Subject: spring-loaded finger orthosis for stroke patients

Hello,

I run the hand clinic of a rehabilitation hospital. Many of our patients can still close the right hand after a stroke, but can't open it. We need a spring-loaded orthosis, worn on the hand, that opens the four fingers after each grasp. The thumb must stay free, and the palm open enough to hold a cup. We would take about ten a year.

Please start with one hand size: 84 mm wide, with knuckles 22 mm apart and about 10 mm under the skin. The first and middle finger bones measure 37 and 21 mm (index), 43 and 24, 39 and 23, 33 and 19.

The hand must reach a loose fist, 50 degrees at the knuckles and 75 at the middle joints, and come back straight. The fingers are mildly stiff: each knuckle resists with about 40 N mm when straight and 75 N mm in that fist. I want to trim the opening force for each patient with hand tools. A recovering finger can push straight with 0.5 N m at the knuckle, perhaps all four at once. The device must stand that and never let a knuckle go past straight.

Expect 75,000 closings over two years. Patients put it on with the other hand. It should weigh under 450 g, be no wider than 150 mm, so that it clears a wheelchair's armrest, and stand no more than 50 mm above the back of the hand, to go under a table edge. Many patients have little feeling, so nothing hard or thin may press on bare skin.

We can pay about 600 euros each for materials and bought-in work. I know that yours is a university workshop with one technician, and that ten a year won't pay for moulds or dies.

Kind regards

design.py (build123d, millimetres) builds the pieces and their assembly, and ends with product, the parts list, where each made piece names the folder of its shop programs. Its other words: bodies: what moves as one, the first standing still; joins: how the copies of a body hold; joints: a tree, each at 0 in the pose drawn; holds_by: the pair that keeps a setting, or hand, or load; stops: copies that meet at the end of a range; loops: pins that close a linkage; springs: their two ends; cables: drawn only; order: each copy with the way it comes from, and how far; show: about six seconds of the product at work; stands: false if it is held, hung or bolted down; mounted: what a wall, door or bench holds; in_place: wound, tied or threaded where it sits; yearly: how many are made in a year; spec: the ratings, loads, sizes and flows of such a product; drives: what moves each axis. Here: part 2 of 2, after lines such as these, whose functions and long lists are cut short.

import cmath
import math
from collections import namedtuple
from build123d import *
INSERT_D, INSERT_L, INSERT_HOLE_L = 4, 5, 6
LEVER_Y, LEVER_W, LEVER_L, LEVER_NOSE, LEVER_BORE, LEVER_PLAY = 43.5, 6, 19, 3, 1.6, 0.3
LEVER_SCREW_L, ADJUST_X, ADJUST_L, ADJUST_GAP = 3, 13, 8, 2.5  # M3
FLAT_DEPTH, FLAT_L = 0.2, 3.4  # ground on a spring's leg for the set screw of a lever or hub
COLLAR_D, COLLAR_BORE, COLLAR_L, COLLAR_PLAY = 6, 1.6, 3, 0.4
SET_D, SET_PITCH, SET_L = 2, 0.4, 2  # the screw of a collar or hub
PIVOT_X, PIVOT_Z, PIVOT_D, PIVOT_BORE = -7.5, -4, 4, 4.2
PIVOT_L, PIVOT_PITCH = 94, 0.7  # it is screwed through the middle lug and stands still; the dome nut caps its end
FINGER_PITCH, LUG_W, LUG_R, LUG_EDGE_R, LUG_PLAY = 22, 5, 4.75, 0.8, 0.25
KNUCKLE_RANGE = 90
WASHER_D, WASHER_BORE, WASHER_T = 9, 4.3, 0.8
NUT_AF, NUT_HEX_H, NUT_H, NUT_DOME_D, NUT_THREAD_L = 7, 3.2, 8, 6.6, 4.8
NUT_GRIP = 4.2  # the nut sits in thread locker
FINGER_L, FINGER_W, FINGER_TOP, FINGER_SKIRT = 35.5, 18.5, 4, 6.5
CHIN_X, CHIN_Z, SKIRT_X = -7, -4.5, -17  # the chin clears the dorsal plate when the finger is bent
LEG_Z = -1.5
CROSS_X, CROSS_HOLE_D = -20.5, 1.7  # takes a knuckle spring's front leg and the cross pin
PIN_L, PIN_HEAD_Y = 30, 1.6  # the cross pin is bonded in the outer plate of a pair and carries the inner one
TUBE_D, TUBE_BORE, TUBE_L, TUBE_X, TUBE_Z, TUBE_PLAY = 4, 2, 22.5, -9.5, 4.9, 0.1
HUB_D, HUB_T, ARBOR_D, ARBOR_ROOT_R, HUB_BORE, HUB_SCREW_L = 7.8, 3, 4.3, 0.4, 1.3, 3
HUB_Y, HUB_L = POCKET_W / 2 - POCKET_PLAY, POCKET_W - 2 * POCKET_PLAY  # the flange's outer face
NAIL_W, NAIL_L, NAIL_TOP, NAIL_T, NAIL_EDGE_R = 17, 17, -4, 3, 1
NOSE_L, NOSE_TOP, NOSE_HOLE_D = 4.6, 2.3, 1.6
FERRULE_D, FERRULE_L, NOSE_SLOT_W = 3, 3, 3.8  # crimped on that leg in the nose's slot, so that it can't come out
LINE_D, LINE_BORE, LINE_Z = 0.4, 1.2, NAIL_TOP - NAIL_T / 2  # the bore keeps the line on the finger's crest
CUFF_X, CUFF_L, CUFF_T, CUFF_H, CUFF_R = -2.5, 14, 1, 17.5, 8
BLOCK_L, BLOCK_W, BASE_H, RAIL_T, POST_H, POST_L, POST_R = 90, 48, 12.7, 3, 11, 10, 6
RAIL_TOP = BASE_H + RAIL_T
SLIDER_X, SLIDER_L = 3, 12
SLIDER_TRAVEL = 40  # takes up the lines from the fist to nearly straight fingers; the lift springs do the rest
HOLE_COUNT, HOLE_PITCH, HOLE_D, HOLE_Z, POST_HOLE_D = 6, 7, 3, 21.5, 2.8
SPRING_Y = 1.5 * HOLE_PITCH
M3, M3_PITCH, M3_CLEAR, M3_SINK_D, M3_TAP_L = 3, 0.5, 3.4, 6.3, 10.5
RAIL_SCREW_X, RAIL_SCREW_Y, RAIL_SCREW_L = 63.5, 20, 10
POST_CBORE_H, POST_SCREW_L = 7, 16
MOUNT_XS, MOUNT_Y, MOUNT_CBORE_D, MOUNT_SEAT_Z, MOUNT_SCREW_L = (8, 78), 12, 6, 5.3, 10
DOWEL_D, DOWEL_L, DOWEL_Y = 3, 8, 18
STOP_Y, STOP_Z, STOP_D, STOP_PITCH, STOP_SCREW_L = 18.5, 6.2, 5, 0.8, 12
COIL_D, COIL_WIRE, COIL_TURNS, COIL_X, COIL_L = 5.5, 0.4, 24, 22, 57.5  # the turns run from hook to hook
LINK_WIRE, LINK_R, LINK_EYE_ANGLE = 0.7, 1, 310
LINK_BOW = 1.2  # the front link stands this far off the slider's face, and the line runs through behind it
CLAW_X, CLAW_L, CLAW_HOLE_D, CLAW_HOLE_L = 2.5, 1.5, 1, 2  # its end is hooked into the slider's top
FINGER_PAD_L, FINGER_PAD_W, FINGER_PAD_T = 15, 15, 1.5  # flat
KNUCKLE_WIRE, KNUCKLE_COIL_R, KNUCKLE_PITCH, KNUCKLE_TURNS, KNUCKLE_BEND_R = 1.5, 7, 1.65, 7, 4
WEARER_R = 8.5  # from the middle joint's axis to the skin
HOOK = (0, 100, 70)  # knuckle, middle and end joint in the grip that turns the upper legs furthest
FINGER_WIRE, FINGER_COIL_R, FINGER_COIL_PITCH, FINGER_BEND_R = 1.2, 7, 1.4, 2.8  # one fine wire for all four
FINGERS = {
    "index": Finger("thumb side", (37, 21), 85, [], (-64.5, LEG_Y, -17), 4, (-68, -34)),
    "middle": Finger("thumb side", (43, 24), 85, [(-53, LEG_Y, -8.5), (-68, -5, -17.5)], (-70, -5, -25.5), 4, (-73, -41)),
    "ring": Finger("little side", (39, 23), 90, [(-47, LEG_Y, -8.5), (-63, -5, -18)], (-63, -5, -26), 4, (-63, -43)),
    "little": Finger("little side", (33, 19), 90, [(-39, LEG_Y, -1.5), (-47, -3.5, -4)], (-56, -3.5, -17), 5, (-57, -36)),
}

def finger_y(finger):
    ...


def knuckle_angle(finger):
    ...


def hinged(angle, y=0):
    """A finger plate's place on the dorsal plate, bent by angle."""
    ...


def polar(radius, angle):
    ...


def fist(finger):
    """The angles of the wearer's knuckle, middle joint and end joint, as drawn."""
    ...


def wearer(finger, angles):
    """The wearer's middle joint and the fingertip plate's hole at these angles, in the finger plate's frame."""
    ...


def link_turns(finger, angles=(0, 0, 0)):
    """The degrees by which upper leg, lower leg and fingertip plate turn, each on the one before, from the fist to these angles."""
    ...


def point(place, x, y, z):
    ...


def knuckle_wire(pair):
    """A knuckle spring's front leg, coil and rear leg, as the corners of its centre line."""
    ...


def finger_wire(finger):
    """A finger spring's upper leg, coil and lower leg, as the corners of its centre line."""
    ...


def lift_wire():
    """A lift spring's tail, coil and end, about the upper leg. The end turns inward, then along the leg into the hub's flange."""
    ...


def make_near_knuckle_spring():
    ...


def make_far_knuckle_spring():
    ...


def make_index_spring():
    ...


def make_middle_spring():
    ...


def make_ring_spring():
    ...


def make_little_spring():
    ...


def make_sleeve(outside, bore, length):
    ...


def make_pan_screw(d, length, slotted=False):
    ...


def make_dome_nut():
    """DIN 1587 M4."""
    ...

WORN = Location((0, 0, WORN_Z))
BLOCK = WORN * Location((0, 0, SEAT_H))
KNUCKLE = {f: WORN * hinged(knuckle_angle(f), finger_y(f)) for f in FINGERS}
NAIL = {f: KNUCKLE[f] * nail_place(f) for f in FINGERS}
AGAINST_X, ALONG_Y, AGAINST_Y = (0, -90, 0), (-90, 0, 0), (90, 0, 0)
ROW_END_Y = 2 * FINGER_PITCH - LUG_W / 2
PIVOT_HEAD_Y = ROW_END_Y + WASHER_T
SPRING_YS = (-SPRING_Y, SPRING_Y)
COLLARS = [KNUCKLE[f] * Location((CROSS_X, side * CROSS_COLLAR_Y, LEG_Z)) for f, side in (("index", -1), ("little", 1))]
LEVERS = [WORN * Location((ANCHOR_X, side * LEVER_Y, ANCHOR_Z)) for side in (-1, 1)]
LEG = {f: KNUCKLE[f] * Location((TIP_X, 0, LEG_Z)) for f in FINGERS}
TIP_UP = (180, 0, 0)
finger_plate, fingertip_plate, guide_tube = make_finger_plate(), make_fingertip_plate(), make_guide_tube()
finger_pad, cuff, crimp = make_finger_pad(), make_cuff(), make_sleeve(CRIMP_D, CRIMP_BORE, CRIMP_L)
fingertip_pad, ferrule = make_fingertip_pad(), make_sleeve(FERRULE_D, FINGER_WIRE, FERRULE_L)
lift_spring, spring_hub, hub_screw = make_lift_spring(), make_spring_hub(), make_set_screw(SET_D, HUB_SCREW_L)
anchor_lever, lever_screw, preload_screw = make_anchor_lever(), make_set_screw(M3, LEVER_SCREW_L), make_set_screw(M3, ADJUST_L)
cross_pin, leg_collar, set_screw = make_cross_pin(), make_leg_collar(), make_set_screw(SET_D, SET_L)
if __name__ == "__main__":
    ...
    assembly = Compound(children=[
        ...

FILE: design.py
        *[KNUCKLE[f] * finger_plate for f in FINGERS],  # Finger plate
        *[KNUCKLE[f] * Location((TUBE_X, 0, TUBE_Z)) * guide_tube for f in FINGERS],  # Guide tube
        *[KNUCKLE[f] * Location((SKIRT_X - FINGER_PAD_L, 0, -FINGER_SKIRT - FINGER_PAD_T)) * finger_pad for f in FINGERS],  # Finger pad
        WORN * hinged(knuckle_angle("index")) * Location((CROSS_X, -PIN_HEAD_Y, LEG_Z), ALONG_Y) * cross_pin,  # Cross pin-1
        WORN * hinged(knuckle_angle("little")) * Location((CROSS_X, PIN_HEAD_Y, LEG_Z), AGAINST_Y) * cross_pin,  # Cross pin-2
        KNUCKLE["index"] * make_index_spring(),  # Index spring-1
        KNUCKLE["middle"] * make_middle_spring(),  # Middle spring-1
        KNUCKLE["ring"] * make_ring_spring(),  # Ring spring-1
        KNUCKLE["little"] * make_little_spring(),  # Little spring-1
        *[LEG[f] * lift_spring for f in FINGERS],  # Lift spring
        *[LEG[f] * Location((0, HUB_Y, 0)) * spring_hub for f in FINGERS],  # Spring hub
        *[LEG[f] * Location((0, HUB_Y - HUB_T / 2, FLAT_DEPTH - FINGER_WIRE / 2 - HUB_SCREW_L), TIP_UP) * hub_screw for f in FINGERS],  # Hub screw
        *[NAIL[f] * fingertip_plate for f in FINGERS],  # Fingertip plate
        *[NAIL[f] * Rotation(0, 0, -90) * fingertip_pad for f in FINGERS],  # Fingertip pad
        *[NAIL[f] * Location((0, -FERRULE_L / 2, 0), ALONG_Y) * ferrule for f in FINGERS],  # Ferrule
        *[NAIL[f] * Location((CUFF_X - CUFF_L / 2, 0, NAIL_TOP)) * cuff for f in FINGERS],  # Cuff
        *[NAIL[f] * Location((-NAIL_L, 0, LINE_Z), AGAINST_X) * crimp for f in FINGERS],  # Crimp
        WORN * Location((PIVOT_X, ROW_END_Y, PIVOT_Z), ALONG_Y) * make_sleeve(WASHER_D, WASHER_BORE, WASHER_T),  # Pivot washer-1
        WORN * Location((PIVOT_X, PIVOT_HEAD_Y, PIVOT_Z), ALONG_Y) * make_pan_screw(PIVOT_D, PIVOT_L),  # Pivot screw-1
        WORN * Location((PIVOT_X, PIVOT_HEAD_Y - PIVOT_L + NUT_GRIP, PIVOT_Z), AGAINST_Y) * make_dome_nut(),  # Dome nut-1
        *[place * leg_collar for place in COLLARS],  # Leg collar
        *[place * Location((0, 0, -KNUCKLE_WIRE / 2 - SET_L), TIP_UP) * set_screw for place in COLLARS],  # Set screw
        *[place * anchor_lever for place in LEVERS],  # Anchor lever
        *[place * Location((0, 0, FLAT_DEPTH - KNUCKLE_WIRE / 2 - LEVER_SCREW_L), TIP_UP) * lever_screw for place in LEVERS],  # Lever screw
        *[place * Location((ADJUST_X, 0, LEVER_W / 2 + ADJUST_GAP - ADJUST_L), TIP_UP) * preload_screw for place in LEVERS],  # Preload screw
        WORN * make_near_knuckle_spring(),  # Near knuckle spring-1
        WORN * make_far_knuckle_spring(),  # Far knuckle spring-1
    ])


def made(name, material, finish, **more):
    return {name: {"folder": name.lower().replace(" ", "_"), "material": material, "finish": finish, **more}}


def spot(place, x, y, z):
    return [round(v, 2) for v in point(place, x, y, z)]


def way(place, x, y, z):
    return [round(v, 3) for v in (point(place, x, y, z) - place.position).normalized()]


def copies(name, count):
    return [f"{name}-{k + 1}" for k in range(count)]


NUMBER = {f: k + 1 for k, f in enumerate(FINGERS)}
SPRING = {f: f"{f.capitalize()} spring-1" for f in FINGERS}
OUTER = {"index": ["Cross pin-1", "Leg collar-1", "Set screw-1"], "little": ["Cross pin-2", "Leg collar-2", "Set screw-2"]}
LEADER = {FINGERS[f].pair: f for f in OUTER}
FLEX = [0, -1, 0]  # closing the hand counts as positive
LINE_TAIL = 14  # left beyond the fingertip plate, crimp included
CREST_ANGLE = 125  # where the line meets the skin of the bent middle joint
OVER_STOP = [((-2.5, 15.5, RAIL_TOP), (-0.7, 0.7, -1)), ((-7.2, 21, 8.5), (-0.55, 0.7, -1))]  # one line rides on the stop screw's head


def line(finger):
    """From a front link's bow past the rails' front edge, through the guide tube and over the bare finger to the crimp."""
    tip, side = finger + " tip", math.copysign(1, finger_y(finger))
    flank = math.copysign(LINK_WIRE + LINE_D, finger_y(finger) - side * FINGER_PITCH) / 2
    bow = Vector(SLIDER_X - LINK_BOW / 2, side * SPRING_Y + flank, HOLE_Z)
    down = (point(BLOCK.inverse() * KNUCKLE[finger], TUBE_X, 0, TUBE_Z) - bow).normalized()
    guides = [(bow + down * ((RAIL_TOP - bow.Z) / down.Z) - Vector(LINE_D, 0, 0), down)]
    if finger == "little":
        guides = OVER_STOP
    crest, along_skin = wearer(finger, fist(finger))[0] + polar(WEARER_R, CREST_ANGLE), polar(1, CREST_ANGLE + 90)
    return {"d": LINE_D, "finish": "clear nylon", "through": [
        ["slider", spot(BLOCK, *bow), way(BLOCK, *down)],
        *[["frame", spot(BLOCK, *at), way(BLOCK, *along)] for at, along in guides],
        [finger, spot(KNUCKLE[finger], TUBE_X + 1, 0, TUBE_Z), way(KNUCKLE[finger], -1, 0, 0)],
        [finger, spot(KNUCKLE[finger], TUBE_X - TUBE_L - 1, 0, TUBE_Z), way(KNUCKLE[finger], -1, 0, 0)],
        [finger, spot(KNUCKLE[finger], crest.real, 0, crest.imag), way(KNUCKLE[finger], along_skin.real, 0, along_skin.imag)],
        [tip, spot(NAIL[finger], NOSE_L, 0, LINE_Z), way(NAIL[finger], -1, 0, 0)],
        [tip, spot(NAIL[finger], -NAIL_L - LINE_TAIL, 0, LINE_Z), way(NAIL[finger], -1, 0, 0)]]}


def link_joints(finger):
    """A finger spring turns in the finger plate against its lift spring and bends at its coil, and the fingertip plate swivels on it."""
    leg, coil, _ = link_turns(finger)
    x, y, z = FINGERS[finger].coil
    hinge = {"type": "hinge", "axis": FLEX}
    return [{"name": finger + " leg", "on": finger, "moves": finger + " upper leg", "range": [leg, link_turns(finger, HOOK)[0]],
             "after": {LEADER[FINGERS[finger].pair] + " knuckle": -knuckle_angle(finger)},
             "holds_by": "hand", "at": spot(LEG[finger], 0, 0, 0), **hinge},
            {"name": finger + " coil", "on": finger + " upper leg", "moves": finger + " lower leg", "flexes": SPRING[finger],
             "range": [0, coil], "after": {finger + " leg": leg}, "holds_by": "hand",
             "at": spot(KNUCKLE[finger], x, y - FINGER_COIL_PITCH * FINGERS[finger].turns / 2, z), **hinge},
            {"name": finger + " swivel", "on": finger + " lower leg", "moves": finger + " tip", "slack": True,
             "at": spot(NAIL[finger], 0, 0, 0), **hinge}]


def finger_steps(finger):
    n = NUMBER[finger]
    return {"group": finger + " finger", "steps": [
        {"put": [f"Finger plate-{n}"]},
        {"put": [f"Guide tube-{n}"], "from": way(KNUCKLE[finger], 0, 0, 1), "travel": 10},
        {"group": finger + " hub", "steps": [{"put": [f"Spring hub-{n}"]}, {"put": [f"Lift spring-{n}"], "from": [0, -1, 0], "travel": 20}]},
        {"put": [f"@{finger} hub"], "from": way(KNUCKLE[finger], -1, 0, 0), "travel": 15},
        {"put": [SPRING[finger]], "from": [0, -1, 0], "travel": 30},
        {"put": [f"Hub screw-{n}"], "from": way(KNUCKLE[finger], 0, 0, -1), "travel": 10},
        {"put": [f"Fingertip plate-{n}", f"Ferrule-{n}"], "from": [0, 1, 0], "travel": 20},
        {"put": [f"Fingertip pad-{n}"], "from": way(NAIL[finger], 1, 0, -1), "travel": 15},
        {"put": [f"Cuff-{n}"], "from": way(NAIL[finger], -1, 0, 0), "travel": 20},
        {"put": [f"Crimp-{n}"], "from": way(NAIL[finger], -1, 0, 0), "travel": 10}]}


def pair_steps(outer, inner, inward):
    """Two fingers are pinned together, then set between the lugs."""
    return [{"group": outer + " pair", "steps": [
                {"put": [f"@{outer} finger"]},
                {"put": [f"@{inner} finger"], "from": [0, inward, 0], "travel": 30},
                {"put": OUTER[outer][:1], "from": [0, inward, 0], "travel": PIN_L + 5}]},
            {"put": [f"@{outer} pair"], "from": FRONT, "travel": 80}]


def pose(opened):
    return {**{f"{f} knuckle": -opened * knuckle_angle(f) for f in OUTER},
            **{f"{f} {joint}": turn for f in FINGERS
               for joint, turn in zip(("leg", "coil", "swivel"), link_turns(f, [(1 - opened) * a for a in fist(f)]))},
            "slider": opened * (SLIDER_TRAVEL - SLIDER_X)}


WHITE, BRIGHT, SPRING_WIRE, ALLOY = "#ebebe2 plastic", "stainless steel", "stainless spring steel 301", "aluminium 6061-T6"
PLAIN_ALUMINIUM = {"material": "aluminium", "finish": "aluminium"}
UP, DOWN, FRONT, REAR = [0, 0, 1], [0, 0, -1], [-1, 0, 0], [1, 0, 0]

product = {
    "name": "Spring-loaded finger orthosis",
    "yearly": 10,
    "pieces": {
        **made("Dorsal plate", "PA12", WHITE),
        **made("Finger plate", "PA12", WHITE),
        **made("Fingertip plate", "PA12", WHITE),
        **made("Guide tube", "PVC", "#7d7f92 plastic"),
        **made("Block base", ALLOY, "aluminium"),
        **made("Rail frame", ALLOY, "aluminium"),
        **made("Slider", ALLOY, "aluminium"),
        **made("Coil spring", "stainless steel 304", BRIGHT),
        **made("Front link", "stainless steel 304", BRIGHT),
        **made("Rear link", "stainless steel 304", BRIGHT),
        **made("Cross pin", "stainless steel 304", BRIGHT),
        **made("Near knuckle spring", SPRING_WIRE, BRIGHT),
        **made("Far knuckle spring", SPRING_WIRE, BRIGHT),
        **made("Index spring", SPRING_WIRE, BRIGHT),
        **made("Middle spring", SPRING_WIRE, BRIGHT),
        **made("Ring spring", SPRING_WIRE, BRIGHT),
        **made("Little spring", SPRING_WIRE, BRIGHT),
        **made("Lift spring", SPRING_WIRE, BRIGHT),
        **made("Spring hub", "brass C360", "brass"),
        **made("Anchor lever", "stainless steel 303", BRIGHT),
        # coated polyester webbing with hook-and-loop ends, and back-to-back hook-and-loop tape
        **made("Palm strap", "fabric", "#3f8fd0 plastic"),
        **made("Cuff", "fabric", "#2b292e plastic"),
        **made("Hand pad", "foam", WHITE),
        **made("Wrist pad", "foam", WHITE),
        **made("Arm pad", "foam", WHITE),
        **made("Strap pad", "foam", WHITE),
        **made("Finger pad", "foam", WHITE),
        **made("Fingertip pad", "foam", WHITE),
        "Insert": {"bought": f"INSERT M3x{INSERT_L}"},
        "Mount screw": {"bought": f"ISO4762 M3x{MOUNT_SCREW_L}"},
        "Dowel": {"bought": f"ISO2338 {DOWEL_D}x{DOWEL_L}"},
        "Rail screw": {"bought": f"raised countersunk screw ISO 7047 M3 x {RAIL_SCREW_L}, cross recess", "material": BRIGHT, "finish": BRIGHT,
                       "threads": [{"male": True, "d": M3, "pitch": M3_PITCH,
                                    "from": [0, 0, (M3 - M3_SINK_D) / 2], "to": [0, 0, -RAIL_SCREW_L]}]},
        "Post screw": {"bought": f"ISO4762 M3x{POST_SCREW_L}"},
        "Stop screw": {"bought": f"pan head screw M{STOP_D} x {STOP_SCREW_L}, slot and cross recess", "material": "steel", "finish": "zinc steel",
                       "threads": [{"male": True, "d": STOP_D, "pitch": STOP_PITCH, "from": [0, 0, 0], "to": [0, 0, -STOP_SCREW_L]}]},
        "Stop sleeve": {"bought": "round spacer M5 x 3, bore 5.3, outside 10, aluminium", **PLAIN_ALUMINIUM},
        "Crimp": {"bought": "crimp sleeve 0.8 x 2.2 x 4 for nylon line", **PLAIN_ALUMINIUM},
        "Ferrule": {"bought": "round stop sleeve 1.3 x 3 x 3 for wire, crimped", **PLAIN_ALUMINIUM},
        "Leg collar": {"bought": f"wheel collar {COLLAR_BORE} x {COLLAR_D} x {COLLAR_L}, tapped M{SET_D}", "material": "brass", "finish": "brass",
                       "threads": [{"male": False, "d": SET_D, "pitch": SET_PITCH,
                                    "from": [0, 0, -COLLAR_D / 2], "to": [0, 0, -COLLAR_BORE / 4]}]},
        "Hub screw": {"bought": f"ISO4026 M{SET_D}x{HUB_SCREW_L}"},
        "Lever screw": {"bought": f"ISO4026 M{M3}x{LEVER_SCREW_L}"},
        "Preload screw": {"bought": f"ISO4026 M{M3}x{ADJUST_L}"},
        "Set screw": {"bought": f"ISO4026 M{SET_D}x{SET_L}"},
        "Pivot washer": {"bought": f"NYLON M{PIVOT_D}"},
        "Pivot screw": {"bought": f"long pan head screw M{PIVOT_D} x 100, class 8.8, cross recess, shortened to {PIVOT_L}",
                        "material": "steel", "finish": "zinc steel",
                        "threads": [{"male": True, "d": PIVOT_D, "pitch": pitch, "from": [0, 0, top], "to": [0, 0, end]}
                                    for pitch, top, end in ((-PIVOT_PITCH, 0, NUT_H - PIVOT_L),
                                                            (PIVOT_PITCH, NUT_H - PIVOT_L, -PIVOT_L))]},
        "Dome nut": {"bought": f"DIN1587 M{PIVOT_D}", "finish": "chrome"},
    },
    "bodies": {
        "frame": ["Dorsal plate-1"],
        "slider": ["Slider-1", *copies("Front link", 2)],
        **{f: [f"Finger plate-{n}", f"Guide tube-{n}", f"Finger pad-{n}", f"Lift spring-{n}", *OUTER.get(f, [])] for f, n in NUMBER.items()},
        **{f + " upper leg": [SPRING[f], f"Spring hub-{n}", f"Hub screw-{n}"] for f, n in NUMBER.items()},
        **{f + " lower leg": [f"Ferrule-{n}"] for f, n in NUMBER.items()},
        **{f + " tip": [f"Fingertip plate-{n}", f"Fingertip pad-{n}", f"Cuff-{n}", f"Crimp-{n}"] for f, n in NUMBER.items()},
    },
    "joins": [
        ["Hand pad-1", "Dorsal plate-1", "glue"], ["Wrist pad-1", "Dorsal plate-1", "glue"],
        *[[c, "Dorsal plate-1", "glue"] for c in copies("Arm pad", 2)], ["Strap pad-1", "Palm strap-1", "glue"],
        *[[c, "Dorsal plate-1", "press"] for c in copies("Insert", 4)],  # knurled and melted in
        *[[c, "Block base-1", "press"] for c in copies("Dowel", 2)],
        # the links' hooked ends carry the springs' pull; a drop of epoxy in each bare hole only keeps them there
        *[[c, "Slider-1", "glue"] for c in copies("Front link", 2)],
        *[[c, "Rail frame-1", "glue"] for c in copies("Rear link", 2)],
        ["Cross pin-1", "Finger plate-1", "glue"], ["Cross pin-2", "Finger plate-4", "glue"],
        *[[f"{a}-{n}", f"{b}-{n}", "glue"] for n in NUMBER.values() for a, b in (
            ("Guide tube", "Finger plate"), ("Finger pad", "Finger plate"), ("Fingertip pad", "Fingertip plate"),
            ("Cuff", "Fingertip plate"))],
        # medium-strength retaining compound, put in through the screw's hole, holds 0.2 N m and so backs the small set screw
        *[[f"Spring hub-{n}", SPRING[f], "glue"] for f, n in NUMBER.items()],
        *[[f"Ferrule-{n}", SPRING[f], "crimp"] for f, n in NUMBER.items()],
    ],
    "joints": [
        *[{"name": f + " knuckle", "type": "hinge", "on": "frame", "moves": f, "at": spot(KNUCKLE[f], 0, 0, 0), "axis": FLEX,
           "range": [-knuckle_angle(f), KNUCKLE_RANGE - knuckle_angle(f)], "holds_by": "hand"} for f in FINGERS],
        *[joint for f in FINGERS for joint in link_joints(f)],
        {"name": "slider", "type": "slide", "on": "frame", "moves": "slider", "at": spot(BLOCK, SLIDER_X, 0, BASE_H), "axis": REAR,
         "range": [-SLIDER_X, SLIDER_TRAVEL - SLIDER_X], "holds_by": "load"},
    ],
    "drives": [],  # it has no motor: the wearer closes the hand, and the springs open it
    "stops": [
        *[{"joint": f + " knuckle", "at": at, "between": [f"Finger plate-{NUMBER[f]}", "Dorsal plate-1"]}
          for f in FINGERS for at in (-knuckle_angle(f), KNUCKLE_RANGE - knuckle_angle(f))],
        {"joint": "slider", "at": -SLIDER_X, "between": ["Slider-1", "Stop sleeve-1"]},
        {"joint": "slider", "at": SLIDER_TRAVEL - SLIDER_X, "between": ["Slider-1", "Block base-1"]},
    ],
    "loops": [{"between": [outer, inner], "at": spot(KNUCKLE[outer], CROSS_X, side * FINGER_PITCH, LEG_Z), "axis": FLEX}
              for outer, inner, side in (("index", "middle", 1), ("little", "ring", -1))],
    "springs": [
        *[{"copy": f"Coil spring-{k + 1}", "from": ["slider", spot(BLOCK, COIL_X, y, HOLE_Z)],
           "to": ["frame", spot(BLOCK, COIL_X + COIL_L, y, HOLE_Z)]} for k, y in enumerate(SPRING_YS)],
        *[{"copy": copy, "from": ["frame", spot(WORN, *knuckle_wire(FINGERS[f].pair)["second"][-1])],
           "to": [f, spot(WORN, *knuckle_wire(FINGERS[f].pair)["first"][0])]}
          for copy, f in (("Near knuckle spring-1", "index"), ("Far knuckle spring-1", "little"))],
        *[{"copy": SPRING[f], "from": [f + " upper leg", spot(KNUCKLE[f], *finger_wire(f)["first"][0])],
           "to": [f + " tip", spot(KNUCKLE[f], *finger_wire(f)["second"][-1])]} for f in FINGERS],
        *[{"copy": f"Lift spring-{n}", "from": [f, spot(LEG[f], *lift_wire()["first"][0])],
           "to": [f + " upper leg", spot(LEG[f], *lift_wire()["second"][-1])]} for f, n in NUMBER.items()],
    ],
    "cables": [line(f) for f in FINGERS],
    "order": [
        {"put": ["Dorsal plate-1"]},
        {"put": copies("Insert", 4), "from": UP, "travel": 10},
        *[{"put": [f"Arm pad-{n}"], "from": [0, inward, 0], "travel": 15} for n, inward in ((1, 1), (2, -1))],
        {"put": ["Hand pad-1", "Wrist pad-1"], "from": DOWN, "travel": 40},
        {"put": ["Block base-1"], "from": UP, "travel": 20},
        {"put": copies("Mount screw", 4), "from": UP, "travel": 25},
        {"put": copies("Dowel", 2), "from": UP, "travel": 10},
        {"put": ["Rail frame-1"], "from": UP, "travel": 20},
        {"put": [*copies("Rail screw", 2), "Post screw-1"], "from": UP, "travel": 30},
        {"put": ["Slider-1"], "from": FRONT, "travel": 30},
        {"put": ["Stop sleeve-1"], "from": FRONT, "travel": 15},
        {"put": ["Stop screw-1"], "from": FRONT, "travel": 20},
        {"put": copies("Front link", 2), "path": [[0, 0, CLAW_L + 0.2], [-CLAW_X - 1, 0, 0], [0, 0, -CLAW_L - 0.2], [-25, 0, 0]]},
        {"put": copies("Rear link", 2), "from": REAR, "travel": 20},
        {"put": copies("Coil spring", 2), "from": UP, "travel": 15},
        *[finger_steps(f) for f in FINGERS],
        *pair_steps("index", "middle", 1),
        *pair_steps("little", "ring", -1),
        {"put": ["Pivot washer-1"], "from": [0, 1, 0], "travel": 20},
        {"put": ["Pivot screw-1"], "from": [0, 1, 0], "travel": PIVOT_L + 10},
        {"put": ["Dome nut-1"], "from": [0, -1, 0], "travel": 15},
        {"put": copies("Anchor lever", 2), "from": DOWN, "travel": 12},
        *[{"put": [collar], "from": way(KNUCKLE[f], 0, 0, -1), "travel": 12} for f, (_, collar, _) in OUTER.items()],
        {"put": ["Near knuckle spring-1"], "from": [0, -1, 0], "travel": 65},
        {"put": ["Far knuckle spring-1"], "from": [0, 1, 0], "travel": 65},
        {"put": [*copies("Lever screw", 2), *copies("Preload screw", 2)], "from": DOWN, "travel": 12},
        *[{"put": [screw], "from": way(KNUCKLE[f], 0, 0, -1), "travel": 12} for f, (_, _, screw) in OUTER.items()],
        *[{"put": [f"Finger pad-{n}"], "from": way(KNUCKLE[f], 0, 0, -1), "travel": 10} for f, n in NUMBER.items()],
        {"put": ["Palm strap-1"], "in_place": "threaded"},
        {"put": ["Strap pad-1"], "from": REAR, "travel": 20},
    ],
    "show": [
        *[{"move": pose(opened), "seconds": 0.5, "steady": True} for opened in (0.25, 0.5, 0.75, 1)],
        {"move": pose(0.6), "seconds": 1},
        {"move": pose(1), "seconds": 1},
        *[{"move": pose(opened), "seconds": 0.5, "steady": True} for opened in (0.75, 0.5, 0.25, 0)],
    ],
    "stands": False,
    "mounted": ["Dorsal plate-1"],  # strapped on the back of the hand
    "spec": {"grams": 400,
             # a sound finger that straightens with all its force against the stop
             "loads": [{"joint": f + " knuckle", "newton_metres": 0.5} for f in FINGERS]},
}
